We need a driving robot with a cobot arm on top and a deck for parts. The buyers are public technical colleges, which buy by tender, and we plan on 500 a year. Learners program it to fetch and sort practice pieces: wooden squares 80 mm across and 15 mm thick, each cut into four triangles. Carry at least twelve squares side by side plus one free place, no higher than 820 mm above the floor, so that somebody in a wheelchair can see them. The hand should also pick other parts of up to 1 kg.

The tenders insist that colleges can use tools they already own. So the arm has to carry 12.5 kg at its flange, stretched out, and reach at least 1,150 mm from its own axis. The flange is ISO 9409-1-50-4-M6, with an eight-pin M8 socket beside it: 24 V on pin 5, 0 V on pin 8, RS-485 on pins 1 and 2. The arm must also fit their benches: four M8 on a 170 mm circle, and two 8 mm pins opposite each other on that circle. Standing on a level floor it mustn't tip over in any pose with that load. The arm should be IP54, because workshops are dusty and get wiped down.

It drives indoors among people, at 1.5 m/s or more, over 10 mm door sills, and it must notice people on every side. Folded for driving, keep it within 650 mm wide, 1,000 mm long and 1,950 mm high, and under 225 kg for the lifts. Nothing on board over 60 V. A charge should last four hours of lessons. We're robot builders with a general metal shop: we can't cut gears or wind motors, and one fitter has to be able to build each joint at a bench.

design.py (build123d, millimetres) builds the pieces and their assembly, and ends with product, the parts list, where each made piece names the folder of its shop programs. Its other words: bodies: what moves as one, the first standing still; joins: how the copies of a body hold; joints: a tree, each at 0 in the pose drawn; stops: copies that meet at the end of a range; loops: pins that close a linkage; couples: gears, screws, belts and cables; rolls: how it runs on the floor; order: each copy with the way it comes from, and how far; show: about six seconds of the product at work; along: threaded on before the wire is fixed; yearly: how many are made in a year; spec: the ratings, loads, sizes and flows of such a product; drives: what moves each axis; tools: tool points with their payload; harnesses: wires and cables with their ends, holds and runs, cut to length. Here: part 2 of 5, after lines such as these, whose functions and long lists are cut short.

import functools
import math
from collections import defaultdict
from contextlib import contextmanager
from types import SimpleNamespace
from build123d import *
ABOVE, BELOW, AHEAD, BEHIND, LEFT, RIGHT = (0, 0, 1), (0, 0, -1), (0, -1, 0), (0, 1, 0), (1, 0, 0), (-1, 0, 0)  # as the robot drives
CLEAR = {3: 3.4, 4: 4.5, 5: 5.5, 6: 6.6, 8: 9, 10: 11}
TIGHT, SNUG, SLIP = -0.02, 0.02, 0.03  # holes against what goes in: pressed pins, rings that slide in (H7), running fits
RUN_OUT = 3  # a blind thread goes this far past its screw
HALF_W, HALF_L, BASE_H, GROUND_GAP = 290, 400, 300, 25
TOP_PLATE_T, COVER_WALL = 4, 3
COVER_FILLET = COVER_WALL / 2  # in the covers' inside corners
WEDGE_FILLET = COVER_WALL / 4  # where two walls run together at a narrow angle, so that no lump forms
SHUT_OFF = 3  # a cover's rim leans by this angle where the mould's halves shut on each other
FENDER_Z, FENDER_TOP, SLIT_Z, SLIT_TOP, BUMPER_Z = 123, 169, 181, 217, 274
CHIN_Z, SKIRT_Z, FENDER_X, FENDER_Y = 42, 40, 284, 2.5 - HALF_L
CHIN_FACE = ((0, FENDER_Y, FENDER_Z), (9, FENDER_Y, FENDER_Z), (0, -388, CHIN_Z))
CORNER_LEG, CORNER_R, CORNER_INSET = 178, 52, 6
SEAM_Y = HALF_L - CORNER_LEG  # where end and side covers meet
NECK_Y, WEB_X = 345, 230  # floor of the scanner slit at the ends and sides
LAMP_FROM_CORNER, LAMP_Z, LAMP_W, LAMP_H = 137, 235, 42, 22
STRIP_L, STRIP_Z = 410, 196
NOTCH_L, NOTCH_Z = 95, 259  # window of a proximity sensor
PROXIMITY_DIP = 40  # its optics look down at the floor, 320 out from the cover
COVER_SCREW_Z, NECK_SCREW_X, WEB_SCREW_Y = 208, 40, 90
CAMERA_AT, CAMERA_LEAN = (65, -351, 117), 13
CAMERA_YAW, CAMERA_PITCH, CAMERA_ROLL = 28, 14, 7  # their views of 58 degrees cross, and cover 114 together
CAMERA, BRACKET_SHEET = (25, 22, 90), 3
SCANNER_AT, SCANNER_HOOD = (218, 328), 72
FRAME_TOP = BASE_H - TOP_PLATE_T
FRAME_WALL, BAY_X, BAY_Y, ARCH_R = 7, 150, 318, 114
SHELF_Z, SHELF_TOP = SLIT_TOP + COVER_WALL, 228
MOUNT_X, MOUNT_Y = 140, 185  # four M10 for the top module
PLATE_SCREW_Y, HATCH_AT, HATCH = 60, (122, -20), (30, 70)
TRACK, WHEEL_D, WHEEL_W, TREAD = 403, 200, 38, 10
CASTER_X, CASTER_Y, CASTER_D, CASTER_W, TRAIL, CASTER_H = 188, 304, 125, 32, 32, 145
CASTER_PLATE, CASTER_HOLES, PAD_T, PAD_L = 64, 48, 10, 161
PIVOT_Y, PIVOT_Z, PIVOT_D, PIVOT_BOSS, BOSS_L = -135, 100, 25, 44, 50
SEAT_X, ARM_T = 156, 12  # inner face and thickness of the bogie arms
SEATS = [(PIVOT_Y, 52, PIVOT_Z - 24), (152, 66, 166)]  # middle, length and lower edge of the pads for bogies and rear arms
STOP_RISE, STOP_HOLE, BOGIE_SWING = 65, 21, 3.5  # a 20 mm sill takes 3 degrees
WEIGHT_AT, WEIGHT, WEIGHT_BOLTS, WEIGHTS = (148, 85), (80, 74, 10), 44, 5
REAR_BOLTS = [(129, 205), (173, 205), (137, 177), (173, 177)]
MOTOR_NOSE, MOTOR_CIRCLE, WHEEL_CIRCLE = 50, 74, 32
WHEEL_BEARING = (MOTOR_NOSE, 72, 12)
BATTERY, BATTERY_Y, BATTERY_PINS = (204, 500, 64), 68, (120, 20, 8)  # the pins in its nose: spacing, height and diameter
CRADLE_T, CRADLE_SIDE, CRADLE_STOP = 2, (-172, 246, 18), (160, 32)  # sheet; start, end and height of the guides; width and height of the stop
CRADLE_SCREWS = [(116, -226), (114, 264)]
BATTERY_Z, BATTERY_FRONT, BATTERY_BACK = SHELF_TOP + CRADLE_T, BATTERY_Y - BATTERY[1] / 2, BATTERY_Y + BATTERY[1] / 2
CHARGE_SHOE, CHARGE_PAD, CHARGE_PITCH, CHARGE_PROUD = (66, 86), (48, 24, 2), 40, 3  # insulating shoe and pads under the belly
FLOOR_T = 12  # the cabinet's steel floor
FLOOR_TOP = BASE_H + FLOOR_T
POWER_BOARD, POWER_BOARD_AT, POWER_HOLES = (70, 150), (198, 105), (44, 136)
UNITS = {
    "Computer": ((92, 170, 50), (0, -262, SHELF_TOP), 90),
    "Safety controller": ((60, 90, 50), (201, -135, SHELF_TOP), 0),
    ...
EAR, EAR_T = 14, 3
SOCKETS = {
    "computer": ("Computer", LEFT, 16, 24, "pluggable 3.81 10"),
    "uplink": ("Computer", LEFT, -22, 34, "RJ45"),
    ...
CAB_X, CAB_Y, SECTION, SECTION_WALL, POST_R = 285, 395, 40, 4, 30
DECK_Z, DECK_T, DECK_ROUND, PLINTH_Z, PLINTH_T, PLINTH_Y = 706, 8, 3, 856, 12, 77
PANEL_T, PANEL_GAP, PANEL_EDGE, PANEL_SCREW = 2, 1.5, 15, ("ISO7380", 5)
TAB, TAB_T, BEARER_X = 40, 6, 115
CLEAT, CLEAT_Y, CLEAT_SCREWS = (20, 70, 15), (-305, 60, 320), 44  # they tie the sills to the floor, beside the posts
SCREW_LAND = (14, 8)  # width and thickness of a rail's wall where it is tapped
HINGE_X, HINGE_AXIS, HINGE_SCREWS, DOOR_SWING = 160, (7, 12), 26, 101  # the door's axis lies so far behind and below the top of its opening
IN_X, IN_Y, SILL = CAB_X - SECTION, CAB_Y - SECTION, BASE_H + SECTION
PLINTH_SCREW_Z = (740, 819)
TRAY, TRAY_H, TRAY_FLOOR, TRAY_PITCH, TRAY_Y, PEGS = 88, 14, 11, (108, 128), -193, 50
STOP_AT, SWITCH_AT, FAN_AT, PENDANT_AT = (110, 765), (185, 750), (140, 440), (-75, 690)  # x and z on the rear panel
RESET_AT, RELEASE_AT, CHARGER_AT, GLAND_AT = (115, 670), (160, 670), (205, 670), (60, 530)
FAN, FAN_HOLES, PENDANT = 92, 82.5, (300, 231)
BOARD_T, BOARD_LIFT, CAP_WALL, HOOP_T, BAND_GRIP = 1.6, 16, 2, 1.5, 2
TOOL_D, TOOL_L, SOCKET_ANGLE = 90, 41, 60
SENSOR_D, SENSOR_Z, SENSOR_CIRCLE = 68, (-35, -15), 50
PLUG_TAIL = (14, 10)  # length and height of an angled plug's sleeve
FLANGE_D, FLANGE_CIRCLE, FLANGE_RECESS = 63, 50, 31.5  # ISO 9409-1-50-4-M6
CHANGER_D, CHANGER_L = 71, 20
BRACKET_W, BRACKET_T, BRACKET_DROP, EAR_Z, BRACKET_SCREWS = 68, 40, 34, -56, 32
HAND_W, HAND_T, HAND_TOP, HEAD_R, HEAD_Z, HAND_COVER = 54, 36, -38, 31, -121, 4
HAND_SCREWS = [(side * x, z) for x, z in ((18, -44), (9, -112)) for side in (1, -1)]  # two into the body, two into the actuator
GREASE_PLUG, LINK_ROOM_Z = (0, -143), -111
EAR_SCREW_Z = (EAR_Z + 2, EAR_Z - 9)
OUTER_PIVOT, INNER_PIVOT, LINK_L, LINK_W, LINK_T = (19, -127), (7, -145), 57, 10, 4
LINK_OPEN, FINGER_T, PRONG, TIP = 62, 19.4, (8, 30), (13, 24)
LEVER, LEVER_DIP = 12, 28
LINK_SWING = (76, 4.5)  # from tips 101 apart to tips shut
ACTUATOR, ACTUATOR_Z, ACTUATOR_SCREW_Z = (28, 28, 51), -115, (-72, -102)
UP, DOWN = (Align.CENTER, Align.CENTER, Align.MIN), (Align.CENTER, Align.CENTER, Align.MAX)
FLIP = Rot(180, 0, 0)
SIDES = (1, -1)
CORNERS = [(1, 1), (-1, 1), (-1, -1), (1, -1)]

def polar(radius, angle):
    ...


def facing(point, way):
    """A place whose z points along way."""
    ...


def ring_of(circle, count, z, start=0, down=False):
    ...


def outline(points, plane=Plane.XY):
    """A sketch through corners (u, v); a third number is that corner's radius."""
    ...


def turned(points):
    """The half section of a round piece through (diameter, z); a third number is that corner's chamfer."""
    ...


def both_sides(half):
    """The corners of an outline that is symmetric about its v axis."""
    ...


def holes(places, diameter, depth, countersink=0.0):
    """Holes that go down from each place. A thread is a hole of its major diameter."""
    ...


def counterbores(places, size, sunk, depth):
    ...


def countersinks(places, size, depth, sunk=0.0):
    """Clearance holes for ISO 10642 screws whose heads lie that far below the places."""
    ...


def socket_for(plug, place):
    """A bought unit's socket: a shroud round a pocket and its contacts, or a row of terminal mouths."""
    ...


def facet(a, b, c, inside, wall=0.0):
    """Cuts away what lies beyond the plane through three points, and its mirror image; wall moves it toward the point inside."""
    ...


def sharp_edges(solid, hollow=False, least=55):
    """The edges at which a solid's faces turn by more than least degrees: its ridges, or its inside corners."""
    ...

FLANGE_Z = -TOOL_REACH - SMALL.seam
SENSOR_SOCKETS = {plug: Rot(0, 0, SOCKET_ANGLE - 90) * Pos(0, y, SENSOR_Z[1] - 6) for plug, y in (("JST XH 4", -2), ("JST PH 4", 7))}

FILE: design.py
def make_force_sensor():
    low, high = SENSOR_Z
    with BuildPart() as sensor:
        revolve(turned([(0, low), (SENSOR_D, low, 0.5), (SENSOR_D, high, 0.5), (33.96, high), (33.96, high + 2, 0.5), (28, high + 2), (28, high - 6), (0, high - 6)]), Axis.Z)
        holes(ring_of(SENSOR_CIRCLE, 4, high, 15) + ring_of(SENSOR_CIRCLE, 4, low, 20, down=True), 4, 8)
        for plug, place in SENSOR_SOCKETS.items():
            socket_for(plug, place)
    return sensor.part


def make_tool_flange():
    top = SENSOR_Z[0]
    with BuildPart() as flange:  # ISO 9409-1-50-4-M6
        revolve(turned([(0, FLANGE_Z + 6), (FLANGE_RECESS, FLANGE_Z + 6), (FLANGE_RECESS, FLANGE_Z, 0.5), (FLANGE_D, FLANGE_Z, 0.5), (FLANGE_D, -TOOL_L),
                        (SENSOR_D + 3, -TOOL_L, 0.5), (SENSOR_D + 3, top + 1.5), (SENSOR_D + 0.04, top + 1.5, 0.3), (SENSOR_D + 0.04, top), (0, top)]), Axis.Z)
        holes(ring_of(FLANGE_CIRCLE, 4, FLANGE_Z, 45, down=True), 6, 12)
        holes(ring_of(FLANGE_CIRCLE, 1, FLANGE_Z, 90, down=True), 6 + SLIP, 12)
        counterbores(ring_of(SENSOR_CIRCLE, 4, FLANGE_Z, 20, down=True), 4, 4.6, 12)
    return flange.part


@functools.cache
def make_m8_socket():
    with BuildPart() as socket:
        revolve(turned([(0, -5), (8, -5), (8, 0), (11, 0), (11, 2), (8, 2), (8, 6, 0.4), (0, 6)]), Axis.Z)
    return socket.part


@functools.cache
def make_m8_plug():
    """An angled plug; its cable leaves along +y."""
    with BuildPart() as plug:
        revolve(turned([(0, 4.5), (8, 4.5), (8, 0), (10.5, 0), (10.5, 15, 2), (0, 15)]), Axis.Z)
        with Locations((0, 0, PLUG_TAIL[1])):
            Cone(4.2, 3, PLUG_TAIL[0], rotation=(-90, 0, 0), align=UP)
    return plug.part


# ---------------------------------------------------------------- hand
HAND_ROOM = HAND_T / 2 - HAND_COVER  # half the depth inside
CHANGER_SOCKET = Rot(0, 0, 180) * Pos(CHANGER_D / 2 - 1, 0, -12) * Rot(0, 90, 0)
ACTUATOR_SOCKET = Pos(0, 0, ACTUATOR_Z + ACTUATOR[2])
KNUCKLE = polar(LINK_L, LINK_OPEN - 90)  # from a pivot to the link's other eye
LEVER_EYE = polar(LEVER, 270 + LEVER_DIP - LINK_OPEN)  # on the outer link, which lies along +x
HAND_POCKET = both_sides([(16, HAND_TOP - 11, 6), (16, LINK_ROOM_Z, 2), (40, LINK_ROOM_Z), (40, HEAD_Z - 40)])
CROSSHEAD, CROSSHEAD_SLOT = (23, FINGER_T, 11), (3.1, 6.5)
SHIELD_PINS = (18, 40)
CROSSHEAD_Z = OUTER_PIVOT[1] - polar(LEVER, LEVER_DIP)[1]
GRIP_RANGE = [round(polar(LEVER, LEVER_DIP)[1] - polar(LEVER, LEVER_DIP + angle - LINK_OPEN)[1], 1) for angle in LINK_SWING]
FINGER_EYE = (OUTER_PIVOT[0] - INNER_PIVOT[0], OUTER_PIVOT[1] - INNER_PIVOT[1])


def hand_front(points, y):
    return [facing((x, y, z), (0, -1, 0)) for x, z in points]


def hand_pivots():
    return [(side * x, z) for side in SIDES for x, z in (OUTER_PIVOT, INNER_PIVOT)]


def ear_places(x):
    return [facing((side * x, 0, z), (side, 0, 0)) for side in SIDES for z in EAR_SCREW_Z]


def actuator_places(y):
    return [facing((0, y, z), (0, 1, 0)) for z in ACTUATOR_SCREW_Z]


def bracket_places(z):
    return [Pos(side * BRACKET_SCREWS / 2, side * 8, z) * FLIP for side in SIDES]


def make_changer():
    with BuildPart() as changer:  # its spigot, bolts and pin are those of ISO 9409-1-50-4-M6
        revolve(turned([(22, -CHANGER_L, 0.5), (CHANGER_D, -CHANGER_L, 2), (CHANGER_D, 0, 1), (FLANGE_RECESS - 0.03, 0),
                        (FLANGE_RECESS - 0.03, 4, 0.5), (22, 4, 0.5)]), Axis.Z)
        counterbores(ring_of(FLANGE_CIRCLE, 4, -CHANGER_L, 45, down=True), 6, 9, CHANGER_L)
        holes(ring_of(FLANGE_CIRCLE, 1, 0, 90), 6 + TIGHT, CHANGER_L)
        holes(bracket_places(-CHANGER_L), 5, 8 + RUN_OUT)
        holes([CHANGER_SOCKET * Pos(0, 0, 1)], 12, 1)
        holes([CHANGER_SOCKET], 6.6, 26)
        holes([CHANGER_SOCKET], 8, 9)
    return changer.part


def make_hand_bracket():
    with BuildPart() as bracket:
        with BuildSketch(Plane.YZ):
            with Locations((0, EAR_Z)):
                Circle(BRACKET_T / 2)
                Rectangle(BRACKET_T, -EAR_Z - CHANGER_L, align=(Align.CENTER, Align.MIN))
        extrude(amount=BRACKET_W / 2, both=True)
        with Locations((0, 0, -BRACKET_DROP)):
            Box(HAND_W + 0.1, BRACKET_W, BRACKET_W, align=DOWN, mode=Mode.SUBTRACT)
        counterbores(bracket_places(-BRACKET_DROP), 5, 6, BRACKET_DROP - CHANGER_L)
        holes([Pos(0, 0, -BRACKET_DROP) * FLIP], 12.5, BRACKET_DROP - CHANGER_L)  # cable way
        countersinks(ear_places(BRACKET_W / 2), 4, 8)
    return bracket.part


def hand_outline(y):
    with BuildSketch(Plane.XZ.offset(-y)) as sketch:
        with Locations((0, HEAD_Z)):
            Rectangle(HAND_W, HAND_TOP - HEAD_Z, align=(Align.CENTER, Align.MIN))
            Circle(HEAD_R)
        fillet(sketch.vertices().filter_by(lambda v: abs(abs(v.X) - HAND_W / 2) < 0.01), 9)
    return sketch.sketch


def make_hand_body():
    with BuildPart() as body:
        extrude(hand_outline(HAND_T / 2), HAND_T - HAND_COVER)
        extrude(outline(HAND_POCKET, Plane.XZ.offset(-HAND_ROOM)), HAND_T, mode=Mode.SUBTRACT)
        holes(hand_front(HAND_SCREWS[:2], -HAND_ROOM), 3, 6 + RUN_OUT)
        holes(hand_front(hand_pivots(), HAND_ROOM), 4 + TIGHT, HAND_COVER)
        holes(ear_places(HAND_W / 2), 4, 14)
        countersinks(actuator_places(HAND_T / 2), 3, HAND_COVER)
        holes([Pos(0, 0, HAND_TOP)], 12.5, 12)  # cable way
    return body.part


def make_hand_cover():
    with BuildPart() as cover:
        extrude(hand_outline(-HAND_ROOM), HAND_COVER)
        countersinks(hand_front(HAND_SCREWS, -HAND_T / 2), 3, HAND_COVER)
        holes(hand_front(hand_pivots(), -HAND_T / 2), 4 + SLIP, HAND_COVER)
        holes(hand_front([GREASE_PLUG], -HAND_T / 2), 3, HAND_COVER)
    return cover.part


@functools.cache
def make_link(outer):
    with BuildPart() as link:
        with BuildSketch():
            with Locations((LINK_L / 2, 0)):
                SlotCenterToCenter(LINK_L, LINK_W)
            if outer:  # the lever that the crosshead moves
                SlotCenterPoint((LEVER_EYE[0] / 2, LEVER_EYE[1] / 2), LEVER_EYE, 8)
        extrude(amount=LINK_T / 2, both=True)
        holes([Pos(0, 0, LINK_T)], 4 + SLIP, 2 * LINK_T)
        holes([Pos(LINK_L, 0, LINK_T)], 4 + TIGHT, 2 * LINK_T)
        if outer:
            holes([Pos(*LEVER_EYE, LINK_T)] + [Pos(x, 0, LINK_T) for x in SHIELD_PINS], 3 + TIGHT, 2 * LINK_T)
    return link.part


@functools.cache
def make_link_shield():
    """Closes the gap between the links, so that no finger is caught there."""
    with BuildPart() as shield:
        extrude(outline([(12, 4, 2), (47, 4, 2), (47, -6, 2), (42, -17, 2), (24, -17, 2), (12, -5, 2)]), FINGER_T / 2 - 0.2, both=True)
        holes([Pos(x, 0, FINGER_T) for x in SHIELD_PINS], 3.1, 2 * FINGER_T)
    return shield.part


@functools.cache
def make_finger():
    """Its origin is the eye for the inner link."""
    with BuildPart() as finger:
        with BuildSketch():
            SlotCenterPoint((FINGER_EYE[0] / 2, FINGER_EYE[1] / 2), FINGER_EYE, LINK_W + 1)
            with Locations((-5, 3)):
                RectangleRounded(PRONG[0], PRONG[1] + 3, 2, align=(Align.CENTER, Align.MAX))
            offset(amount=3.5)
            offset(amount=-3.5)
        extrude(amount=FINGER_T / 2, both=True)
        holes([Pos(0, 0, FINGER_T), Pos(*FINGER_EYE, FINGER_T)], 4 + SLIP, 2 * FINGER_T)
    return finger.part


@functools.cache
def make_finger_tip():
    width, length = TIP
    with BuildPart() as tip:
        with BuildSketch():
            RectangleRounded(width, FINGER_T + 4, 2)
        extrude(amount=length)
        with Locations((0, 0, 2)):
            Box(PRONG[0], FINGER_T, length, align=UP, mode=Mode.SUBTRACT)
    return tip.part


def make_crosshead():
    with BuildPart() as head:
        Box(*CROSSHEAD)
        with GridLocations(CROSSHEAD[0], 0, 2, 1):
            Box(2 * CROSSHEAD_SLOT[1], FINGER_T, CROSSHEAD_SLOT[0], mode=Mode.SUBTRACT)
        holes([Pos(0, 0, 5.5)], 4, 11)
    return head.part


def make_actuator():
    width, depth, length = ACTUATOR
    with BuildPart() as case:
        with Locations((0, HAND_ROOM - depth / 2, ACTUATOR_Z)):
            Box(width, depth, length, align=UP)
        fillet(case.edges().filter_by(Axis.Z), 3)
        holes([Pos(0, 0, ACTUATOR_Z) * FLIP], 7.1, 35)
        holes(hand_front(HAND_SCREWS[2:], -HAND_ROOM), 3, 8)
        holes(actuator_places(HAND_ROOM), 3, 6)
        socket_for("JST PH 4", ACTUATOR_SOCKET)
    return case.part


def make_actuator_rod():
    with BuildPart() as rod:
        revolve(turned([(0, -8), (4, -8, 0.4), (4, 0), (7, 0), (7, 32, 0.4), (0, 32)]), Axis.Z)
    return rod.part


# ---------------------------------------------------------------- base: covers
# Each skin is a solid; with wall it is the room inside the cover.
def end_recess(wall):
    """The faceted hollow in which the cameras sit."""
    inside = (0, -390, 140)
    top, foot = (64, -NECK_Y, 178), (41, -360, 81)
    with BuildPart() as recess:
        with Locations((0, -NECK_Y + wall - 50, 0)):
            Box(300, 100, SLIT_TOP - 8, align=UP)
        facet(top, foot, (0, *foot[1:]), inside, -wall)
        facet(foot, (0, *foot[1:]), (0, -389, 50), inside, -wall)
        facet(top, foot, (91, -354, 178), inside, -wall)
        facet((91, -354, 178), (114, -398, FENDER_TOP), (110, -398, FENDER_Z), inside, -wall)
        if wall:
            fillet(recess.edges(), wall)
    return recess.part


def end_nose(wall):
    """The trapezoid between the two corner covers."""
    inside, side = (0, -360, 250), HALF_W - CORNER_LEG - 2
    with BuildPart() as nose:
        with Locations((0, -HALF_L + wall, SLIT_TOP - 10)):
            Box(260, CORNER_LEG + wall, 120, align=(Align.CENTER, Align.MIN, Align.MIN))
        facet((0, -HALF_L, SLIT_TOP), (9, -HALF_L, SLIT_TOP), (0, -SEAM_Y, SLIT_TOP - 3), inside, wall)
        facet((0, -HALF_L, 227), (9, -HALF_L, 227), (0, -394, FRAME_TOP), inside, wall)
        facet((side, -HALF_L, 0), (side, -HALF_L, 9), (side + 3, -SEAM_Y, 0), inside, wall)
        facet((side - 2, -HALF_L, SLIT_TOP), (90, -394, FRAME_TOP), (side, -378, FRAME_TOP), inside, wall)
    return nose.part


def end_waist(wall):
    """The back of the scanner slit."""
    plan = [(67 - 0.7 * wall, -NECK_Y + wall), (106 - 0.8 * wall, -268 + 0.8 * wall), (WEB_X - 2 - wall, -SEAM_Y - 6 + 0.8 * wall), (WEB_X - 1 - wall, -SEAM_Y + wall)]
    with BuildPart() as waist:
        extrude(outline(both_sides(plan), Plane.XY.offset(FENDER_Z + 20)), SLIT_TOP - FENDER_Z - 10)
    return waist.part


def end_chin(wall):
    inside = (0, -360, 120)
    with BuildPart() as chin:
        with Locations((0, FENDER_Y + wall, 0)):
            Box(300, -FENDER_Y - SEAM_Y, FENDER_Z + 2, align=(Align.CENTER, Align.MIN, Align.MIN))
        facet(*CHIN_FACE, inside, 0.95 * wall)  # inside, it runs into the fender without a step
        facet((0, -HALF_L, CHIN_Z), (9, -HALF_L, CHIN_Z), (0, -SEAM_Y, CHIN_Z - 4), inside, wall)
        facet((114, -397, FENDER_Z), (72, -388, CHIN_Z), (76, -SEAM_Y, CHIN_Z), inside, wall)
    return chin.part


def end_fender(wall):
    inside, front = (0, -300, 150), FENDER_Y
    with BuildPart() as fender:
        plan = both_sides([(FENDER_X - 4 - wall, front + wall, CORNER_R - wall), (FENDER_X - wall, -SEAM_Y + wall)])
        extrude(outline(plan, Plane.XY.offset(FENDER_Z - 3)), 80)
        facet((0, front, FENDER_TOP), (9, front, FENDER_TOP), (0, -SEAM_Y, SLIT_Z), inside, wall)
        rim = fender.faces().sort_by(Axis.Z)[-1].edges().sort_by(Axis.Y)[:-1]
        chamfer(rim, 5 - 0.6 * wall)
        facet((0, front, FENDER_Z), (9, front, FENDER_Z), (0, -SEAM_Y, FENDER_Z - 2), inside, -wall / 15)
    return fender.part


def end_skin(front, wall=0):
    with BuildPart() as skin:
        for lump in (end_fender, end_chin, end_waist, end_nose):
            add(lump(wall))
        if front:
            add(end_recess(wall), mode=Mode.SUBTRACT)
        beside_recess = WEDGE_FILLET if front and wall else COVER_FILLET
        for low, high, radius in ((0, SLIT_Z, beside_recess), (SLIT_Z, 2 * BASE_H, COVER_FILLET)):
            corners = sharp_edges(skin.part, hollow=not wall, least=35).filter_by_position(Axis.Z, low, high)
            fillet(corners.filter_by(lambda edge: abs(edge.center().Z - FENDER_Z) > COVER_WALL and edge.center().Y < -SEAM_Y), radius)  # all but the open sides
    return skin.part


def end_back():
    """What is left open above and behind the nose. The cover's upper rim falls toward the back."""
    slope, back, top, ledge = math.tan(math.radians(SHUT_OFF)), NECK_Y - COVER_WALL, FRAME_TOP - 0.8, SLIT_TOP - 1.5
    steps = [(-HALF_L, 2 * BASE_H), (-HALF_L, top), (-back, top - (HALF_L - back) * slope), (-back, ledge), (0, ledge - back * slope), (0, 2 * BASE_H)]
    with BuildPart() as room:
        extrude(outline(steps, Plane.YZ), HALF_L, both=True)
    return room.part


def camera_stand(side):
    """On the floor under a camera, turned as it looks."""
    return Pos(side * CAMERA_AT[0], CAMERA_AT[1]) * Rot(0, 0, -side * CAMERA_YAW)


def camera_place(side):
    """The middle of a camera's face; the camera looks along -y."""
    return camera_stand(side) * Pos(0, 0, CAMERA_AT[2]) * Rot(-CAMERA_PITCH, 0, 0) * Rot(0, CAMERA_ROLL if side > 0 else 180 - CAMERA_ROLL, 0)


def neck_screws(y):
    return [facing((side * NECK_SCREW_X, -y, COVER_SCREW_Z), (0, -1, 0)) for side in SIDES]


def web_screws(x):
    return [facing((x, side * WEB_SCREW_Y, COVER_SCREW_Z), (1, 0, 0)) for side in SIDES]


def make_end_cover(front):
    with BuildPart() as cover:
        add(end_skin(front))
        add(end_skin(front, COVER_WALL), mode=Mode.SUBTRACT)
        add(end_back(), mode=Mode.SUBTRACT)
        behind_chin = [(-NECK_Y, 0), (-NECK_Y, FENDER_Z + 8), (-200, FENDER_Z + 10), (-200, 0)]
        extrude(outline(behind_chin, Plane.YZ), BAY_X, both=True, mode=Mode.SUBTRACT)
        holes(neck_screws(NECK_Y), CLEAR[4], COVER_WALL)
        if front:
            with BuildSketch(Plane.XZ.offset(NECK_Y - 10)):
                for side in SIDES:
                    with Locations((side * CAMERA_AT[0], CAMERA_AT[2])):
                        SlotOverall(86, 16, rotation=90 - side * CAMERA_LEAN)
            extrude(amount=60, mode=Mode.SUBTRACT)
    return cover.part


def side_skin(wall=0):
    """Upper band, web and skirt of the cover on the +x side."""
    back, end = WEB_X - COVER_WALL, SEAM_Y - 1 - wall
    plane = Plane.YZ.offset(back)
    band = both_sides([(end, SLIT_TOP - 1 + wall), (end, FRAME_TOP - 0.5 - wall)])
    skirt = both_sides([(184 - wall, SKIRT_Z + wall), (194 - wall, 112 + wall / 2), (end, FENDER_Z + 0.7 * wall), (end, SLIT_Z - wall)])
    with BuildPart() as skin:
        extrude(outline(skirt, plane), FENDER_X - back - wall, taper=1.5)
        split(bisect_by=Plane((FENDER_X - wall, 0, FENDER_Z + 20), z_dir=(-4.5, 0, 1)), keep=Keep.TOP)
        split(bisect_by=Plane((FENDER_X - wall, 0, SLIT_Z - 6 - 0.4 * wall), z_dir=(-1, 0, -1)), keep=Keep.TOP)
        extrude(outline(band, plane), HALF_W - 4 - back - wall, taper=1)
        if not wall:
            extrude(outline(both_sides([(end - 2, SLIT_Z - 1), (end - 2, SLIT_TOP)]), plane), COVER_WALL)
    return skin.part


@functools.cache
def make_side_cover():
    with BuildPart() as cover:
        add(side_skin())
        add(side_skin(COVER_WALL), mode=Mode.SUBTRACT)
        fillet(sharp_edges(cover.part, hollow=True, least=40).filter_by(lambda edge: edge.length > 1.1 * COVER_WALL), COVER_FILLET)
        holes(web_screws(WEB_X), CLEAR[4], COVER_WALL)
        holes([facing((WEB_X, STRIP_L / 2 - 10, STRIP_Z), (1, 0, 0))], 12, COVER_WALL)  # for the light strip's socket
    return cover.part


# A corner's pieces have their origin on the floor under the corner of the footprint, and lie toward -x and -y.
def corner_place(sx, sy):
    return Pos(sx * HALF_W, sy * HALF_L) * Rot(0, 0, 90 * CORNERS.index((sx, sy)))


def corner_faces(along, z, depth=0):
    """A place on each of the corner cover's two outer faces, with z pointing out and y up."""
    out = -CORNER_INSET - depth
    return [Plane((out, -along, z), (0, 1, 0), (1, 0, 0)).location, Plane((-along, out, z), (-1, 0, 0), (0, 1, 0)).location]


def corner_screws(z):
    return [Pos(x, y, z) * FLIP for x, y in ((-142, -92), (-92, -142))]


def corner_skin(wall=0):
    out, far, end = -CORNER_INSET - wall, -CORNER_LEG - 10, 2 - CORNER_LEG
    with BuildPart() as skin:
        plan = [(out, out, CORNER_R - CORNER_INSET - wall), (far, out), (far, far), (out, far)]
        extrude(outline(plan, Plane.XY.offset(BUMPER_Z)), SLIT_TOP + wall - BUMPER_Z, taper=1)
        for x, y, inward in () if wall else ((end, -80, 0), (end, -80, 45), (-80, end, 90)):  # the three open sides
            split(bisect_by=Plane((x, y, SLIT_TOP), z_dir=(*polar(1, inward), math.tan(math.radians(SHUT_OFF)))), keep=Keep.TOP)
    return skin.part


def proximity_notches():
    lean, high = math.tan(math.radians(SHUT_OFF)), BUMPER_Z - NOTCH_Z
    with BuildPart() as notches:
        with BuildSketch(*[Plane(p * Rot(90, 0, 0)) for p in corner_faces(CORNER_LEG - NOTCH_L / 2 + 5, BUMPER_Z)]):
            Rectangle(NOTCH_L + 10 + high * lean, 16)
        extrude(amount=high, taper=SHUT_OFF)
    return notches.part


def lamp_windows():
    with BuildPart() as windows:
        with BuildSketch(*[Plane(p) for p in corner_faces(LAMP_FROM_CORNER, LAMP_Z, 5)]):
            RectangleRounded(LAMP_W, LAMP_H, 8)
        extrude(amount=60, taper=-1)
    return windows.part


@functools.cache
def make_corner_cover():
    with BuildPart() as cover:
        add(corner_skin())
        add(corner_skin(COVER_WALL), mode=Mode.SUBTRACT)
        fillet(sharp_edges(cover.part, hollow=True), COVER_FILLET)
        add(lamp_windows(), mode=Mode.SUBTRACT)
        add(proximity_notches(), mode=Mode.SUBTRACT)
        holes([Pos(SCANNER_AT[0] - HALF_W, SCANNER_AT[1] - HALF_L, SHELF_Z)], SCANNER_HOOD + 4, COVER_WALL)
        holes(corner_screws(SLIT_TOP), CLEAR[4], COVER_WALL)
    return cover.part


def bumper_plan(outer, inner, end):
    corners = [(-outer, -outer, CORNER_R - outer), (-end, -outer), (-end, -inner), (-inner, -inner, CORNER_R - inner), (-inner, -end), (-outer, -end)]
    return outline(corners, Plane.XY.offset(FRAME_TOP))


def bumper_groove():
    with BuildPart() as groove:
        extrude(bumper_plan(6, 11, CORNER_LEG - 5), -15)
    return groove.part


@functools.cache
def make_bumper():
    with BuildPart() as bumper:
        extrude(bumper_plan(0, 16, CORNER_LEG), BUMPER_Z - FRAME_TOP)
        chamfer([e for e in bumper.edges().group_by(Axis.Z)[0] if all(max(v.X, v.Y) > -0.01 for v in e.vertices())], 5)
        add(bumper_groove(), mode=Mode.SUBTRACT)
    return bumper.part


@functools.cache
def make_lamp():
    with BuildPart() as lamp:  # lens above z = 0, case below
        with BuildSketch():
            RectangleRounded(LAMP_W - 0.4, LAMP_H - 0.4, 8)
        extrude(amount=5)
        fillet(lamp.edges().group_by(Axis.Z)[-1], 1.5)
        Box(LAMP_W + 6, LAMP_H + 5, 6, align=DOWN)
        socket_for("JST PH 2", LAMP_SOCKET)
    return lamp.part


@functools.cache
def make_proximity_sensor():
    with BuildPart() as sensor:
        Box(NOTCH_L + 2, 20, 7, align=DOWN)
        holes([Pos(x, 3) * Rot(PROXIMITY_DIP, 0, 0) * Pos(0, 0, 3) for x in (-6, 6)], 5, 6)
        socket_for("JST PH 3", PROXIMITY_SOCKET)
    return sensor.part


@functools.cache
def make_light_strip():
    with BuildPart() as strip:
        Box(4, STRIP_L, 12, align=(Align.MIN, Align.CENTER, Align.CENTER))
        socket_for("JST PH 2", STRIP_SOCKET)
    return strip.part


def mount_places(z):
    return [Pos(sx * MOUNT_X, sy * MOUNT_Y, z) for sx, sy in CORNERS]


def plate_screws(z):
    return [Pos(sx * (BAY_X + 2), sy * PLATE_SCREW_Y, z) for sx, sy in CORNERS]


def make_top_plate():
    with BuildPart() as plate:
        with BuildSketch():
            RectangleRounded(2 * HALF_W - 2, 2 * HALF_L - 4, CORNER_R - 12)
            with Locations(HATCH_AT):
                SlotOverall(HATCH[1], HATCH[0], rotation=90, mode=Mode.SUBTRACT)
        extrude(amount=TOP_PLATE_T)
        holes(mount_places(TOP_PLATE_T), CLEAR[10], TOP_PLATE_T)
        countersinks(plate_screws(TOP_PLATE_T), 4, TOP_PLATE_T)
    return plate.part


# ---------------------------------------------------------------- base: frame
def unit_place(name):
    _, at, turn = UNITS[name]
    return Pos(*at) * Rot(0, 0, turn)


def unit_screws(name, z=0):
    return [unit_place(name) * Pos(0, side * (UNITS[name][0][1] + EAR) / 2, z) for side in SIDES]


def socket_place(name):
    unit, out, along, up, _ = SOCKETS[name]
    (width, length, height), at, turn = UNITS[unit]
    half_x, half_y = (length / 2, width / 2) if turn else (width / 2, length / 2)
    spot = (along, up, height) if out is ABOVE else (out[0] * half_x, along, up) if out[0] else (along, out[1] * half_y, up)
    return Plane(Vector(at) + spot, x_dir=BEHIND if out[0] else LEFT, z_dir=out).location


def scanner_place(side):
    return Pos(side * SCANNER_AT[0], -side * SCANNER_AT[1], SHELF_TOP) * Rot(0, 0, 135 if side > 0 else -45)


def scanner_screws(z):
    return [Pos(52, side * 20, z) for side in SIDES]


def battery_screws(z):
    return [Pos(side * 60, BATTERY_BACK + EAR / 2 + 2, z) for side in SIDES]


def power_board_places(z):
    return [Pos(POWER_BOARD_AT[0] + sx * POWER_HOLES[0] / 2, POWER_BOARD_AT[1] + sy * POWER_HOLES[1] / 2, z) for sx, sy in CORNERS]


def shaft_lock(z):
    return Pos(SEAT_X - 4.5, PIVOT_Y, z) * FLIP


def drain_places():
    return [Pos(sx * 100, sy * 160, GROUND_GAP + FRAME_WALL) for sx, sy in CORNERS]


def bracket_feet(side, z):
    return [Pos(-side * 62, y, z) for y in (24, 42)]


def cradle_screws(z):
    return [Pos(side * x, y, z) for side in SIDES for x, y in CRADLE_SCREWS]


def bay_plan(inset=0):
    """The central bay at shelf height: it narrows between the casters' arches."""
    with BuildSketch(Plane.XY.offset(SHELF_Z)) as plan:
        Rectangle(2 * (BAY_X - inset), 2 * (BAY_Y - inset))
        with GridLocations(2 * CASTER_X, 2 * CASTER_Y, 2, 2):
            Circle(ARCH_R + inset, mode=Mode.SUBTRACT)
        fillet(plan.vertices(), 20 - inset)
    return plan.sketch


def motor_arch(grow=0):
    with BuildSketch(Plane.YZ) as arch:
        with Locations((0, WHEEL_D / 2 - 45)):
            SlotCenterToCenter(100, 104 + 2 * grow, rotation=90)
    return arch.sketch


def frame_bay():
    """The room inside the frame."""
    with BuildPart() as bay:
        extrude(bay_plan(FRAME_WALL), GROUND_GAP + FRAME_WALL - SHELF_Z, taper=1.2)
        extrude(bay_plan(FRAME_WALL), SHELF_TOP - SHELF_Z)
        extrude(motor_arch(FRAME_WALL), HALF_W, both=True, mode=Mode.SUBTRACT)
        with Locations((0, 0, SHELF_TOP)):  # rib under the battery
            Box(2 * HALF_W, FRAME_WALL, 80, align=DOWN, mode=Mode.SUBTRACT)
        across = bay.faces().filter_by(lambda face: abs(face.center().X) < 1 and abs(face.center().Y) < 70 and face.bounding_box().size.Z > 1)
        corners = across.edges().filter_by(lambda edge: edge.bounding_box().min.Z < SHELF_TOP - 1 and (edge.length < 200 or abs(edge.center().Z - WHEEL_D / 2) > 5))
        fillet(list(dict.fromkeys(corners + bay.edges().group_by(Axis.Z)[0])), 4)
        with Locations(*mount_places(SHELF_TOP)):
            Cone(4, 15, 60, align=DOWN, mode=Mode.SUBTRACT)
    return bay.part


def frame_pads(stock=0):
    """Pads for the pivot and the rear arms, and lugs for the covers' screws. As cast they have stock on their outer faces."""
    lug_z = COVER_SCREW_Z - 8
    pads = [(0, y, 2 * SEAT_X, length, low) for y, length, low in SEATS]
    pads += [(sx * (WEB_X - COVER_WALL - 6), sy * WEB_SCREW_Y, 12, 16, lug_z) for sx, sy in CORNERS]
    pads += [(sx * NECK_SCREW_X, sy * (NECK_Y - COVER_WALL - 14), 16, 28, lug_z) for sx, sy in CORNERS]
    with BuildPart() as lumps:
        for x, y, width, length, low in pads:
            out_x, out_y = (0, math.copysign(2, y)) if abs(y) > BAY_Y else (math.copysign(2, x), 0) if x else (0, 0)
            with BuildPart():
                with BuildSketch(Plane.XY.offset(SHELF_Z)):
                    with Locations((x + out_x, y + out_y)):
                        RectangleRounded(width + (2 * abs(out_x) if x else 12), length + 2 * abs(out_y), 4)
                extrude(amount=low - SHELF_Z, taper=1.2)
                if not stock:
                    Box(2 * (WEB_X - COVER_WALL if x else SEAT_X), 2 * (NECK_Y - COVER_WALL), 2 * BASE_H, mode=Mode.INTERSECT)
    return lumps.part


def frame_outside(stock=0):
    """Tub and shelf as one solid. The shelf runs out into a wing at each corner."""
    edge_x, edge_y = WEB_X - COVER_WALL, NECK_Y - COVER_WALL
    quarter = [(edge_x + 5, 205, 8), (190, 225, 8), (248, 283, 8), (173, 358, 8), (118, 303, 8), (96, edge_y + 5, 8)]
    half = [(x, -y, r) for x, y, r in reversed(quarter)] + quarter
    with BuildPart() as frame:
        extrude(outline(both_sides(half), Plane.XY.offset(SHELF_Z)), SHELF_TOP - SHELF_Z, taper=2)
        with Locations(*[(sx * SCANNER_AT[0], sy * SCANNER_AT[1], SHELF_Z) for sx, sy in CORNERS]):
            Cone(SCANNER_HOOD / 2 + 2, SCANNER_HOOD / 2 + 2.4, SHELF_TOP - SHELF_Z, align=UP, mode=Mode.SUBTRACT)
        if not stock:
            with Locations(*[(side * (edge_x + 10), 0, SHELF_Z) for side in SIDES]):
                Box(20, 2 * SEAM_Y, 40, mode=Mode.SUBTRACT)
            with Locations(*[(0, side * (edge_y + 10), SHELF_Z) for side in SIDES]):
                Box(220, 20, 40, mode=Mode.SUBTRACT)
        tub = extrude(bay_plan(), GROUND_GAP - SHELF_Z, taper=1.2)
        fillet(frame.edges().filter_by_position(Axis.Z, SHELF_Z - 0.1, SHELF_Z + 0.1).filter_by(lambda edge: tub.distance_to(edge @ 0.5) < 0.01), 4)
        add(frame_pads(stock))
    return frame.part


def frame_walls(stock=0):
    """Side walls above the shelf, with the posts that carry the top plate."""
    wall_x, height = BAY_X - FRAME_WALL / 2, FRAME_TOP - SHELF_TOP
    with BuildPart() as walls:
        with BuildSketch(Plane.XY.offset(SHELF_TOP)):  # the side walls are open in the middle for the cables
            with GridLocations(2 * wall_x + 2, MOUNT_Y + PLATE_SCREW_Y, 2, 2):
                Rectangle(FRAME_WALL + 1, MOUNT_Y - PLATE_SCREW_Y)
        extrude(amount=height - 4, taper=1.2)
        with Locations(*mount_places(SHELF_TOP)):
            Cone(15, 15 - 0.025 * (height + stock), height + stock, align=UP)
        with Locations(*plate_screws(SHELF_TOP)):
            Cone(8, 8 - 0.025 * (height + stock), height + stock, align=UP)
    return walls.part


def frame_windows():
    """Openings for the motors, their cables, the camera brackets and the charging shoe."""
    with BuildPart() as windows:
        extrude(motor_arch(), BAY_X + 25, both=True)
        with BuildSketch(Plane.XZ):
            with Locations((0, WHEEL_D / 2)):
                SlotOverall(90, 44)
        extrude(amount=-70)
        extrude(outline(both_sides([(46, GROUND_GAP + FRAME_WALL), (46, 185, 12)]), Plane.XZ.offset(BAY_Y - 16)), 22)
        with BuildSketch(Plane(unit_place("Charging contacts"))):
            RectangleRounded(CHARGE_SHOE[0] + 3, CHARGE_SHOE[1] + 3, 6)
        extrude(amount=-FRAME_WALL)
    return windows.part

def make_frame():
    shelf_units = [n for n, (_, at, _) in UNITS.items() if at[2] < BASE_H]
    with BuildPart() as frame:
        add(frame_outside())
        add(frame_bay(), mode=Mode.SUBTRACT)
        add(frame_walls())
        add(frame_windows(), mode=Mode.SUBTRACT)
        holes(drain_places(), 9, FRAME_WALL)
        holes(mount_places(FRAME_TOP), 10, 20 + 2 * RUN_OUT)
        holes(plate_screws(FRAME_TOP), 4, 8 + RUN_OUT)
        through = [p for n in shelf_units for p in unit_screws(n)] + battery_screws(SHELF_TOP) + cradle_screws(SHELF_TOP)
        through += [camera_stand(side) * p for side in SIDES for p in bracket_feet(side, GROUND_GAP + FRAME_WALL)]
        holes(through + [scanner_place(side) * p for side in SIDES for p in scanner_screws(0)], 5, 8)
        holes([corner_place(*c) * p for c in CORNERS for p in corner_screws(SHELF_Z)], 4, 8)
        holes(power_board_places(SHELF_TOP), 3, 8)
        holes([shaft_lock(PIVOT_Z - 24)], 5, 13)
        for side, turn in ((1, Pos()), (-1, Rot(0, 0, 180))):
            out = (side, 0, 0)
            holes([turn * p for p in web_screws(WEB_X - COVER_WALL)], 4, 14)
            holes([turn * p for p in neck_screws(NECK_Y - COVER_WALL)], 4, 9 + RUN_OUT)
            holes([facing((side * SEAT_X, PIVOT_Y, PIVOT_Z), out)], PIVOT_D, 24)
            holes([facing((side * SEAT_X, y, z), out) for y, z in REAR_BOLTS + [(PIVOT_Y, PIVOT_Z + STOP_RISE)]], 8, 32)
    return frame.part


# ---------------------------------------------------------------- base: running gear
# Arms and weights are drawn flat: x is the robot's y, y its height.
def make_pivot_shaft():
    end = SEAT_X + BOSS_L + 2.2
    with BuildPart() as shaft:
        revolve(turned([(0, -end), (PIVOT_D - 0.04, -end, 1), (PIVOT_D - 0.04, end, 1), (0, end)]), Axis.Z)
        holes([Pos(0, 0, end), Pos(0, 0, -end) * FLIP], 8, 12 + 2 * RUN_OUT)
    return shaft.part


@functools.cache
def make_end_washer():
    with BuildPart() as washer:
        Cylinder(18, 4, align=UP)
        holes([Pos(0, 0, 4)], CLEAR[8], 4)
    return washer.part


@functools.cache
def make_pivot_boss():
    with BuildPart() as boss:
        revolve(turned([(28, 0, 0.5), (PIVOT_BOSS - 4.3, 0, 1), (PIVOT_BOSS - 4.3, ARM_T), (PIVOT_BOSS, ARM_T), (PIVOT_BOSS, BOSS_L, 1), (28, BOSS_L, 0.5)]), Axis.Z)
    return boss.part


@functools.cache
def make_pivot_bush():
    with BuildPart() as bush:
        revolve(turned([(PIVOT_D, -15), (28.02, -15, 0.4), (28.02, 0), (35, 0), (35, 1), (PIVOT_D, 1, 0.4)]), Axis.Z)
    return bush.part


def weight_bolts(z):
    return [Pos(WEIGHT_AT[0] + side * WEIGHT_BOLTS / 2, WEIGHT_AT[1], z) for side in SIDES]


@functools.cache
def make_bogie_arm():
    pad_end = CASTER_PLATE / 2 + CASTER_Y - PAD_L
    plan = [(-235, CASTER_H), (-235, 130, 5), (-195, 122, 20), (-165, 66, 20), (-50, 50, 20), (186, 58, 8), (186, 122, 8), (70, 126, 20),
            (35, 152, 20), (-95, 152, 15), (-115, 184, 10), (-155, 184, 10), (8 - pad_end, CASTER_H)]
    with BuildPart() as arm:
        extrude(outline(plan), ARM_T)
        axle = Pos(0, WHEEL_D / 2, ARM_T)
        holes([axle], MOTOR_NOSE + 2.4, ARM_T)
        holes([axle * p for p in ring_of(MOTOR_CIRCLE, 4, 0, 45)], CLEAR[6], ARM_T)
        holes([Pos(PIVOT_Y, PIVOT_Z, ARM_T)], PIVOT_BOSS - 4, ARM_T)
        holes([Pos(PIVOT_Y, PIVOT_Z + STOP_RISE, ARM_T)], STOP_HOLE, ARM_T)
        holes(weight_bolts(ARM_T), 8, ARM_T)
    return arm.part


@functools.cache
def make_rear_arm():
    low = CASTER_H + PAD_T
    with BuildPart() as arm:
        extrude(outline([(116, 180, 8), (140, low, 8), (245, low), (245, low + 10, 4), (212, 176, 10), (192, 215, 8), (116, 215, 8)]), ARM_T)
        holes([Pos(y, z, ARM_T) for y, z in REAR_BOLTS], CLEAR[8], ARM_T)
    return arm.part


def caster_screws(z):
    return [Pos(sx * CASTER_HOLES / 2, sy * CASTER_HOLES / 2, z) for sx, sy in CORNERS]


@functools.cache
def make_caster_pad():
    with BuildPart() as pad:
        with BuildSketch():
            with Locations((0, (PAD_L - CASTER_PLATE) / 2)):
                RectangleRounded(CASTER_PLATE - 2, PAD_L, 5)
        extrude(amount=PAD_T)
        holes(caster_screws(PAD_T), CLEAR[6], PAD_T)
    return pad.part


@functools.cache
def make_weight():
    with BuildPart() as weight:
        with BuildSketch():
            with Locations(WEIGHT_AT):
                RectangleRounded(*WEIGHT[:2], 8)
        extrude(amount=WEIGHT[2])
        holes(weight_bolts(WEIGHT[2]), CLEAR[8], WEIGHT[2])
    return weight.part


@functools.cache
def make_caster_plate():
    with BuildPart() as plate:
        with BuildSketch(Plane.XY.offset(CASTER_H)):
            RectangleRounded(CASTER_PLATE, CASTER_PLATE, 6)
        extrude(amount=-6)
        revolve(turned([(0, 130), (20, 130), (20, 137), (52, 137), (52, CASTER_H - 6), (0, CASTER_H - 6)]), Axis.Z)
        holes(caster_screws(CASTER_H), 6, 6)
    return plate.part


@functools.cache
def make_caster_fork():
    """The wheel trails along +x; a foot guard runs round its leading side."""
    axle, half = CASTER_D / 2, CASTER_W / 2 + 2
    with BuildPart() as fork:
        cheek = [(-28, 136.9), (-24, 108, 10), (14, 84), (-34, 84), (-34, 38), (0, 38), (TRAIL + 16, axle - 16, 12), (30, 136.9)]
        extrude(outline(cheek, Plane.XZ), half + 3, both=True)
        with Locations((-31, 0, 129)):
            Box(120, 2 * half, 120, align=(Align.MIN, Align.CENTER, Align.MAX), mode=Mode.SUBTRACT)
        holes([Pos(0, 0, 137)], 20.1, 8)
        with Locations((TRAIL, 0, axle)):
            Cylinder(6, 2 * half, rotation=(90, 0, 0))
        with BuildSketch(*[Plane((TRAIL, side * (half + 3), axle), z_dir=(0, side, 0)) for side in SIDES]):
            RegularPolygon(7.5, 6)
        extrude(amount=5)
    return fork.part


@functools.cache
def make_caster_wheel():
    half, rim = CASTER_W / 2, CASTER_D - 16
    with BuildPart() as wheel:
        side = [(12.1, half + 1.8), (30, half + 1.8), (34, half - 4), (rim - 12, half - 4), (rim - 8, half), (rim, half)]
        revolve(turned(side + [(d, -z) for d, z in reversed(side)]), Axis.Z)
    return wheel.part


@functools.cache
def make_tread(diameter, width, thickness):
    with BuildPart() as tread:
        inner, outer = diameter / 2 - thickness, diameter / 2
        revolve(outline([(inner, -width / 2), (outer, -width / 2, 5), (outer, width / 2, 5), (inner, width / 2)], Plane.XZ), Axis.Z)
    return tread.part


# Gearmotor and wheel: z runs outward along the axle from the bogie arm's inner face.
BOGIE_X = SEAT_X + 1
WHEEL_MID = TRACK / 2 - BOGIE_X
NOSE_END, HUB_FACE, HUB_WEB = WHEEL_MID + 1, WHEEL_MID + 9, 5


@functools.cache
def make_gearmotor():
    with BuildPart() as motor:  # encoder and brake, motor, planetary gearbox, flange, bearing nose
        revolve(turned([(0, -150), (70, -150, 3), (70, -118), (80, -118, 1), (80, -56), (76, -56), (76, -52), (82, -52), (82, -12), (90, -12), (90, 0, 0.5),
                        (MOTOR_NOSE + 2, 0), (MOTOR_NOSE + 2, NOSE_END - 12), (MOTOR_NOSE - SNUG, NOSE_END - 12), (MOTOR_NOSE - SNUG, NOSE_END, 0.8),
                        (25.1, NOSE_END), (25.1, 0), (0, 0)]), Axis.Z)
        holes(ring_of(MOTOR_CIRCLE, 4, 0, 45), 6, 12)
    return motor.part


@functools.cache
def make_gearmotor_output():
    with BuildPart() as output:
        revolve(turned([(0, 0.2), (25, 0.2), (25, NOSE_END + 0.2), (44, NOSE_END + 0.2), (44, HUB_FACE, 0.5), (18, HUB_FACE), (18, HUB_FACE + 4, 0.5), (0, HUB_FACE + 4)]), Axis.Z)
        holes(ring_of(WHEEL_CIRCLE, 6, HUB_FACE), 5, 7.8)
    return output.part


@functools.cache
def make_wheel_hub():
    rim, inner, outer = WHEEL_D - 2 * TREAD, WHEEL_MID - WHEEL_W / 2, WHEEL_MID + WHEEL_W / 2
    with BuildPart() as hub:
        seat = WHEEL_BEARING[1] + TIGHT
        revolve(turned([(seat, NOSE_END - 12, 0.6), (rim - 20, NOSE_END - 12), (rim - 12, inner), (rim, inner), (rim, outer), (rim - 12, outer),
                        (rim - 20, HUB_FACE + HUB_WEB), (18.03, HUB_FACE + HUB_WEB), (18.03, HUB_FACE, 0.5), (66, HUB_FACE), (66, NOSE_END), (seat, NOSE_END)]), Axis.Z)
        holes(ring_of(WHEEL_CIRCLE, 6, outer), CLEAR[5], 12)
        holes(ring_of(118, 6, outer), 24, WHEEL_W)
    return hub.part


@functools.cache
def make_wheel_ring():
    with BuildPart() as ring:
        Cylinder(23, 2, align=UP)
        holes([Pos(0, 0, 2)], 19, 2)
        holes(ring_of(WHEEL_CIRCLE, 6, 2), CLEAR[5], 2)
    return ring.part


# ---------------------------------------------------------------- base: sensors and electrics
LAMP_SOCKET, PROXIMITY_SOCKET = Pos(0, 0, -6) * FLIP, Pos(0, 0, -7) * FLIP
STRIP_SOCKET = Plane((0, STRIP_L / 2 - 10, 0), x_dir=BEHIND, z_dir=RIGHT).location
SCANNER_SOCKET = facing((44, 0, 28), LEFT)
BATTERY_SOCKETS = {plug: Plane((x, BATTERY_BACK, z), x_dir=row, z_dir=BEHIND).location for plug, x, z, row in (("XT60", 45, 42, ABOVE), ("JST XH 2", -88, 18, LEFT))}
CAMERA_SOCKET = Plane((-CAMERA[0] / 2, 14, 0), x_dir=ABOVE, z_dir=RIGHT).location


@functools.cache
def make_scanner():
    """It hangs upside down: the case above z = 0 with its back toward +x, the optics below."""
    drop = SHELF_TOP - SLIT_Z - 1
    with BuildPart() as scanner:
        with BuildSketch():
            Circle(44)
            Rectangle(44, 76, align=(Align.MIN, Align.CENTER))
        extrude(amount=42)
        Box(60, 56, EAR_T, align=(Align.MIN, Align.CENTER, Align.MIN))
        revolve(turned([(0, 0), (SCANNER_HOOD, 0), (SCANNER_HOOD, -16), (SCANNER_HOOD - 8, 6 - drop), (SCANNER_HOOD, 5 - drop), (SCANNER_HOOD, -drop, 1.5), (0, -drop)]), Axis.Z)
        holes(scanner_screws(EAR_T), CLEAR[5], EAR_T)
        socket_for("M8 8", SCANNER_SOCKET)
    return scanner.part


def camera_screws(y):
    return [facing((0, y, side * 22.5), (0, 1, 0)) for side in SIDES]


@functools.cache
def make_camera():
    width, depth, length = CAMERA
    with BuildPart() as camera:
        with BuildSketch(Plane.XZ):
            SlotOverall(length, width, rotation=90)
        extrude(amount=-depth)
        chamfer(camera.edges().group_by(Axis.Y)[0], 4)
        holes([facing((0, 0, z), (0, -1, 0)) for z in (-30, -12, 14, 32)], 8, 1)
        holes(camera_screws(depth), 3, 6)
        socket_for("USB-C", CAMERA_SOCKET)
    return camera.part


def make_camera_bracket(side):
    t, low, lean = BRACKET_SHEET, GROUND_GAP + FRAME_WALL, math.radians(CAMERA_PITCH)
    back = Plane(Pos(0, 0, CAMERA_AT[2]) * Rot(-CAMERA_PITCH, 0, 0) * Pos(0, CAMERA[1], 0) * Rot(90, 0, 0))  # where the camera lies

    def y_at(z, behind=0):
        return back.origin.Y + (z - back.origin.Z) * math.tan(lean) + behind / math.cos(lean)

    def handed(corners):
        return [(side * x, *rest) for x, *rest in corners]

    with BuildPart() as bracket:
        section = [(50, low), (y_at(low), low, 2 * t), (y_at(200), 200), (y_at(200, t), 200), (y_at(low + t, t), low + t, t), (50, low + t)]
        extrude(outline(section, Plane.YZ), 90, both=True)
        blade = [(-71, -130), (-50, -130), (-50, -64), (8, -36, 6), (13, 31, 5), (-5, 31, 5), (-20, -10), (-71, -60)]
        extrude(outline(handed(blade), back), 120, both=True, mode=Mode.INTERSECT)
        holes([camera_stand(side).inverse() * camera_place(side) * p for p in camera_screws(CAMERA[1] + t)], CLEAR[3], t)
        holes(bracket_feet(side, low + t), CLEAR[5], t)
    return bracket.part


def cradle_plan(side_x, stop_y):
    """The battery cradle's floor, with the roots of its guides and its stop carried out to side_x and stop_y."""
    (start, end, _), stop, t = CRADLE_SIDE, CRADLE_STOP[0] / 2, CRADLE_T
    (front_x, front_y), (rear_x, rear_y) = CRADLE_SCREWS
    edge, relief, tail = BATTERY[0] / 2 - 4, BATTERY_FRONT + 3 * t, BATTERY_BACK + EAR + 4
    return both_sides([(stop, stop_y), (stop, relief), (stop + 8, relief), (stop + 8, front_y - 7, 3), (front_x + 6, front_y - 7, 3),
                       (front_x + 6, front_y + 6, 3), (front_x - 6, front_y + 6), (front_x - 6, start - 12),
                       (edge, start - 4), (edge, start), (side_x, start), (side_x, end), (edge, end), (edge, end + 6),
                       (rear_x + 8, end + 6, 3), (rear_x + 8, rear_y + 10, 3), (edge - 10, tail, 5)])


def make_battery_cradle():
    """The battery slides in between two guides, up to the stop, whose holes take the pins in its nose and hold that end down."""
    (start, end, high), t, inside = CRADLE_SIDE, CRADLE_T, BATTERY[0] / 2 + 1

    def flange(face, out, top):
        return [(face - out * (t + 1), 0), (face + out * t, 0, 2 * t), (face + out * t, top), (face, top), (face, t, t), (face - out * (t + 1), t)]

    with BuildPart() as cradle:
        extrude(outline(cradle_plan(inside - t, BATTERY_FRONT + t)), t)
        for side in SIDES:
            extrude(outline(flange(side * inside, side, high), Plane.XZ.offset(-end)), end - start)
        extrude(outline(flange(BATTERY_FRONT, -1, CRADLE_STOP[1]), Plane.YZ), CRADLE_STOP[0] / 2, both=True)
        holes([Pos(0, 0, t) * p for p in battery_pins()], BATTERY_PINS[2] + 0.6, t)
        holes(cradle_screws(t) + battery_screws(t), CLEAR[5], t)
    return cradle.part


def battery_pins():
    return [facing((side * BATTERY_PINS[0] / 2, BATTERY_FRONT, BATTERY_PINS[1]), BEHIND) for side in SIDES]


def make_battery():
    width, length, height = BATTERY
    with BuildPart() as battery:
        with Locations((0, BATTERY_Y, 0)):
            Box(width, length, height, align=UP)
        fillet(battery.edges().filter_by(Axis.Y), 5)
        chamfer(battery.faces().sort_by(Axis.Y)[0].edges(), 2.5)
        for pin in battery_pins():
            revolve(pin * turned([(0, -9), (BATTERY_PINS[2], -9, 2.5), (BATTERY_PINS[2], 0), (0, 0)]), pin.z_axis)
        with Locations((0, BATTERY_BACK, 0)):  # latch plate and handle
            Box(140, 2 * EAR + 4, EAR_T, align=UP)
            with Locations((-30, 10, height / 2)):
                Box(90, 20, 12)
                with Locations((0, -3, 0)):
                    Box(74, 14, 12, mode=Mode.SUBTRACT)
        holes(battery_screws(EAR_T), CLEAR[5], EAR_T)
        for plug, place in BATTERY_SOCKETS.items():
            socket_for(plug, place)
    return battery.part


def charge_pads():
    return [Pos(0, side * CHARGE_PITCH / 2, -FRAME_WALL - CHARGE_PROUD) for side in SIDES]


@functools.cache
def make_charging_pad():
    with BuildPart() as pad:
        with BuildSketch():
            RectangleRounded(*CHARGE_PAD[:2], 3)
        extrude(amount=CHARGE_PAD[2])
    return pad.part


def make_unit(name):
    """A bought unit in its case, with a mounting ear at each end."""
    width, length, height = UNITS[name][0]
    with BuildPart() as unit:
        Box(width, length, height, align=UP)
        fillet(unit.edges().filter_by(Axis.Z), min(width / 12, 12))
        Box(0.6 * width, length + 2 * EAR, EAR_T, align=UP)
        holes([Pos(0, side * (length + EAR) / 2, EAR_T) for side in SIDES], CLEAR[5], EAR_T)
        if name in ("Computer", "Motor controller", "Converter"):  # cooling ribs
            with Locations((0, 0, height)), GridLocations(8, 0, int(width / 8) - 1, 1):
                Box(4, length, 8, mode=Mode.SUBTRACT)
        if name == "Control box":  # it stands on three feet, and has a door toward the rear
            with GridLocations(0, 240, 1, 2):
                Box(width, 150, 14, align=UP, mode=Mode.SUBTRACT)
            with Locations((width / 2, 0, height / 2 + 7)):
                Box(8, length - 30, height - 30)
        if name == "Terminal rail":  # gaps between the terminals
            with Locations((0, 0, height)), GridLocations(0, 10, 1, 11):
                Box(width, 0.6, 4, mode=Mode.SUBTRACT)
        if name == "Charging contacts":  # an insulating shoe with a ramp at each end keeps the dock's contacts off the frame
            half, sole = CHARGE_SHOE[0] / 2, -FRAME_WALL - CHARGE_PROUD
            with BuildPart():
                with BuildSketch():
                    RectangleRounded(*CHARGE_SHOE, 5)
                extrude(amount=sole)
                extrude(outline(both_sides([(half + 1, 0), (half + 1, -FRAME_WALL), (half - 8, sole)]), Plane.XZ), length, both=True, mode=Mode.INTERSECT)
            add([place * make_charging_pad() for place in charge_pads()], mode=Mode.SUBTRACT)
        for socket, (owner, *_, plug) in SOCKETS.items():
            if owner == name:
                socket_for(plug, unit_place(name).inverse() * socket_place(socket))
    return unit.part


def make_power_board():
    with BuildPart() as board:
        with BuildSketch():
            RectangleRounded(*POWER_BOARD, 3)
            with GridLocations(*POWER_HOLES, 2, 2):
                Circle(1.6, mode=Mode.SUBTRACT)
        extrude(amount=BOARD_T)
    return board.part


# ---------------------------------------------------------------- cabinet
# An opening of the frame: its width and height, and the place of its middle on the outer face (z out, y up).
def opening(start, end, top, out):
    x, y = (start[0] + end[0]) / 2, (start[1] + end[1]) / 2
    place = Plane((x, y, (SILL + top) / 2), x_dir=(-out[1], out[0], 0), z_dir=(*out, 0)).location
    return SimpleNamespace(w=math.dist(start, end), h=top - SILL, place=place)


DOOR = opening((-IN_X, -CAB_Y), (IN_X, -CAB_Y), DECK_Z - SECTION, (0, -1))
REAR = opening((-IN_X, CAB_Y), (IN_X, CAB_Y), PLINTH_Z - SECTION, (0, 1))
DECK_SIDES = [opening((side * CAB_X, -IN_Y), (side * CAB_X, PLINTH_Y), DECK_Z - SECTION, (side, 0)) for side in SIDES]
PLINTH_SIDES = [opening((side * CAB_X, PLINTH_Y + SECTION), (side * CAB_X, IN_Y), PLINTH_Z - SECTION, (side, 0)) for side in SIDES]
RAIL_X, RAIL_Y = CAB_X - SECTION / 2, CAB_Y - SECTION / 2
# Rails: length, and the size and places of the threads in the upper wall, from the middle.
RAILS = {
    "Cross rail": (2 * IN_X, 0, ()),
    "Door rail": (2 * IN_X, 4, [side * HINGE_X + k * HINGE_SCREWS / 2 for side in SIDES for k in SIDES]),
    "Sill rail": (2 * IN_Y, 0, ()),
    "Deck rail": (DECK_SIDES[0].w, 5, (-180, 0, 180)),
    "Plinth rail": (PLINTH_SIDES[0].w, 6, (-85, 0, 85)),
    "Middle post": (PLINTH_Z - SILL, 5, [z - (PLINTH_Z + SILL) / 2 for z in PLINTH_SCREW_Z]),
}
PANEL_UNITS = {"Stop button": STOP_AT, "Main switch": SWITCH_AT, "Reset button": RESET_AT, "Brake release": RELEASE_AT, "Charging socket": CHARGER_AT}
DECK_RAILS = [Pos(side * RAIL_X, (PLINTH_Y - IN_Y) / 2, DECK_Z - SECTION / 2) * Rot(0, 0, 90) for side in SIDES]
PLINTH_RAILS = [Pos(side * x, (PLINTH_Y + SECTION + IN_Y) / 2, PLINTH_Z - SECTION / 2) * Rot(0, 0, 90) for side in SIDES for x in (RAIL_X, BEARER_X)]


def rail_screws(name, rails, z):
    return [Pos(rail.position.X, rail.position.Y + along, z) for rail in rails for along in RAILS[name][2]]


def panel_screws(gap, z=0):
    return [Pos(sx * (gap.w / 2 - PANEL_EDGE), sy * (gap.h / 2 - PANEL_EDGE), z) for sx, sy in CORNERS]


def on_rear(at):
    """A place on the rear panel, in the panel's own coordinates."""
    return Pos(-at[0], at[1] - REAR.place.position.Z)


def tray_places():
    return [Pos((column - 2) * TRAY_PITCH[0], TRAY_Y + (row - 1) * TRAY_PITCH[1]) for row in range(3) for column in range(5)]


@functools.cache
def make_rail(name):
    length, thread, places = RAILS[name]
    with BuildPart() as rail:
        with BuildSketch(Plane.YZ):
            Rectangle(SECTION, SECTION)
            Rectangle(SECTION - 2 * SECTION_WALL, SECTION - 2 * SECTION_WALL, mode=Mode.SUBTRACT)
            if thread:
                with Locations((0, (SECTION - SCREW_LAND[1]) / 2)):
                    RectangleRounded(*SCREW_LAND, 2)
        extrude(amount=length / 2, both=True)
        if thread:
            holes([Pos(x, 0, SECTION / 2) for x in places], thread, SCREW_LAND[1])
    return rail.part


@functools.cache
def make_post(height):
    """A corner section, round toward +x and +y."""
    with BuildPart() as post:
        for inset, mode in ((0, Mode.ADD), (SECTION_WALL - 1, Mode.SUBTRACT)):
            half = SECTION / 2 - inset
            extrude(outline([(half, half, POST_R - inset), (-half, half, 1), (-half, -half, 1), (half, -half, 1)]), height, mode=mode)
    return post.part


def cleat_places():
    return [Pos(side * (IN_X - CLEAT[0] / 2), y, FLOOR_TOP) for side in SIDES for y in CLEAT_Y]


def cleat_screws(z):
    return [Pos(0, side * CLEAT_SCREWS / 2, z) for side in SIDES]


@functools.cache
def make_cleat():
    with BuildPart() as cleat:
        Box(*CLEAT, align=UP)
        holes(cleat_screws(CLEAT[2]), CLEAR[6], CLEAT[2])
    return cleat.part


def make_cabinet_floor():
    """A steel bed plate. It carries the arm's moment from the sills to the base's four posts, and keeps the centre of mass low and inside the wheels."""
    with BuildPart() as floor:
        with BuildSketch():
            RectangleRounded(2 * IN_X - 2, 2 * IN_Y - 2, 12)
            with Locations(HATCH_AT):
                SlotOverall(HATCH[1], HATCH[0], rotation=90, mode=Mode.SUBTRACT)
        extrude(amount=FLOOR_T)
        holes(mount_places(FLOOR_T), CLEAR[10], FLOOR_T)
        holes([Pos(0, 0, -BASE_H) * p for n, (_, at, _) in UNITS.items() if at[2] > BASE_H for p in unit_screws(n)], 5, FLOOR_T)
        holes([cleat * p for cleat in cleat_places() for p in cleat_screws(-BASE_H)], 6, FLOOR_T)
    return floor.part


@functools.cache
def make_tab():
    """A gusset in the corner of an opening; it takes the panel's screw."""
    with BuildPart() as tab:
        extrude(outline([(5, 0), (TAB, 0), (TAB, 10), (10, TAB), (0, TAB), (0, 5)]), TAB_T)
        holes([Pos(PANEL_EDGE, PANEL_EDGE, TAB_T)], 5, TAB_T)
    return tab.part


def make_panel(gap):
    with BuildPart() as panel:
        with BuildSketch():
            RectangleRounded(gap.w - 2 * PANEL_GAP, gap.h - 2 * PANEL_GAP, 2)
        extrude(amount=-PANEL_T)
        holes(panel_screws(gap), CLEAR[5], PANEL_T)
    return panel.part


def fan_screws(z):
    return [Pos(sx * FAN_HOLES / 2, sy * FAN_HOLES / 2, z) for sx, sy in CORNERS]


def pendant_pegs(z):
    return [Pos(side * 80, 70, z) for side in SIDES]
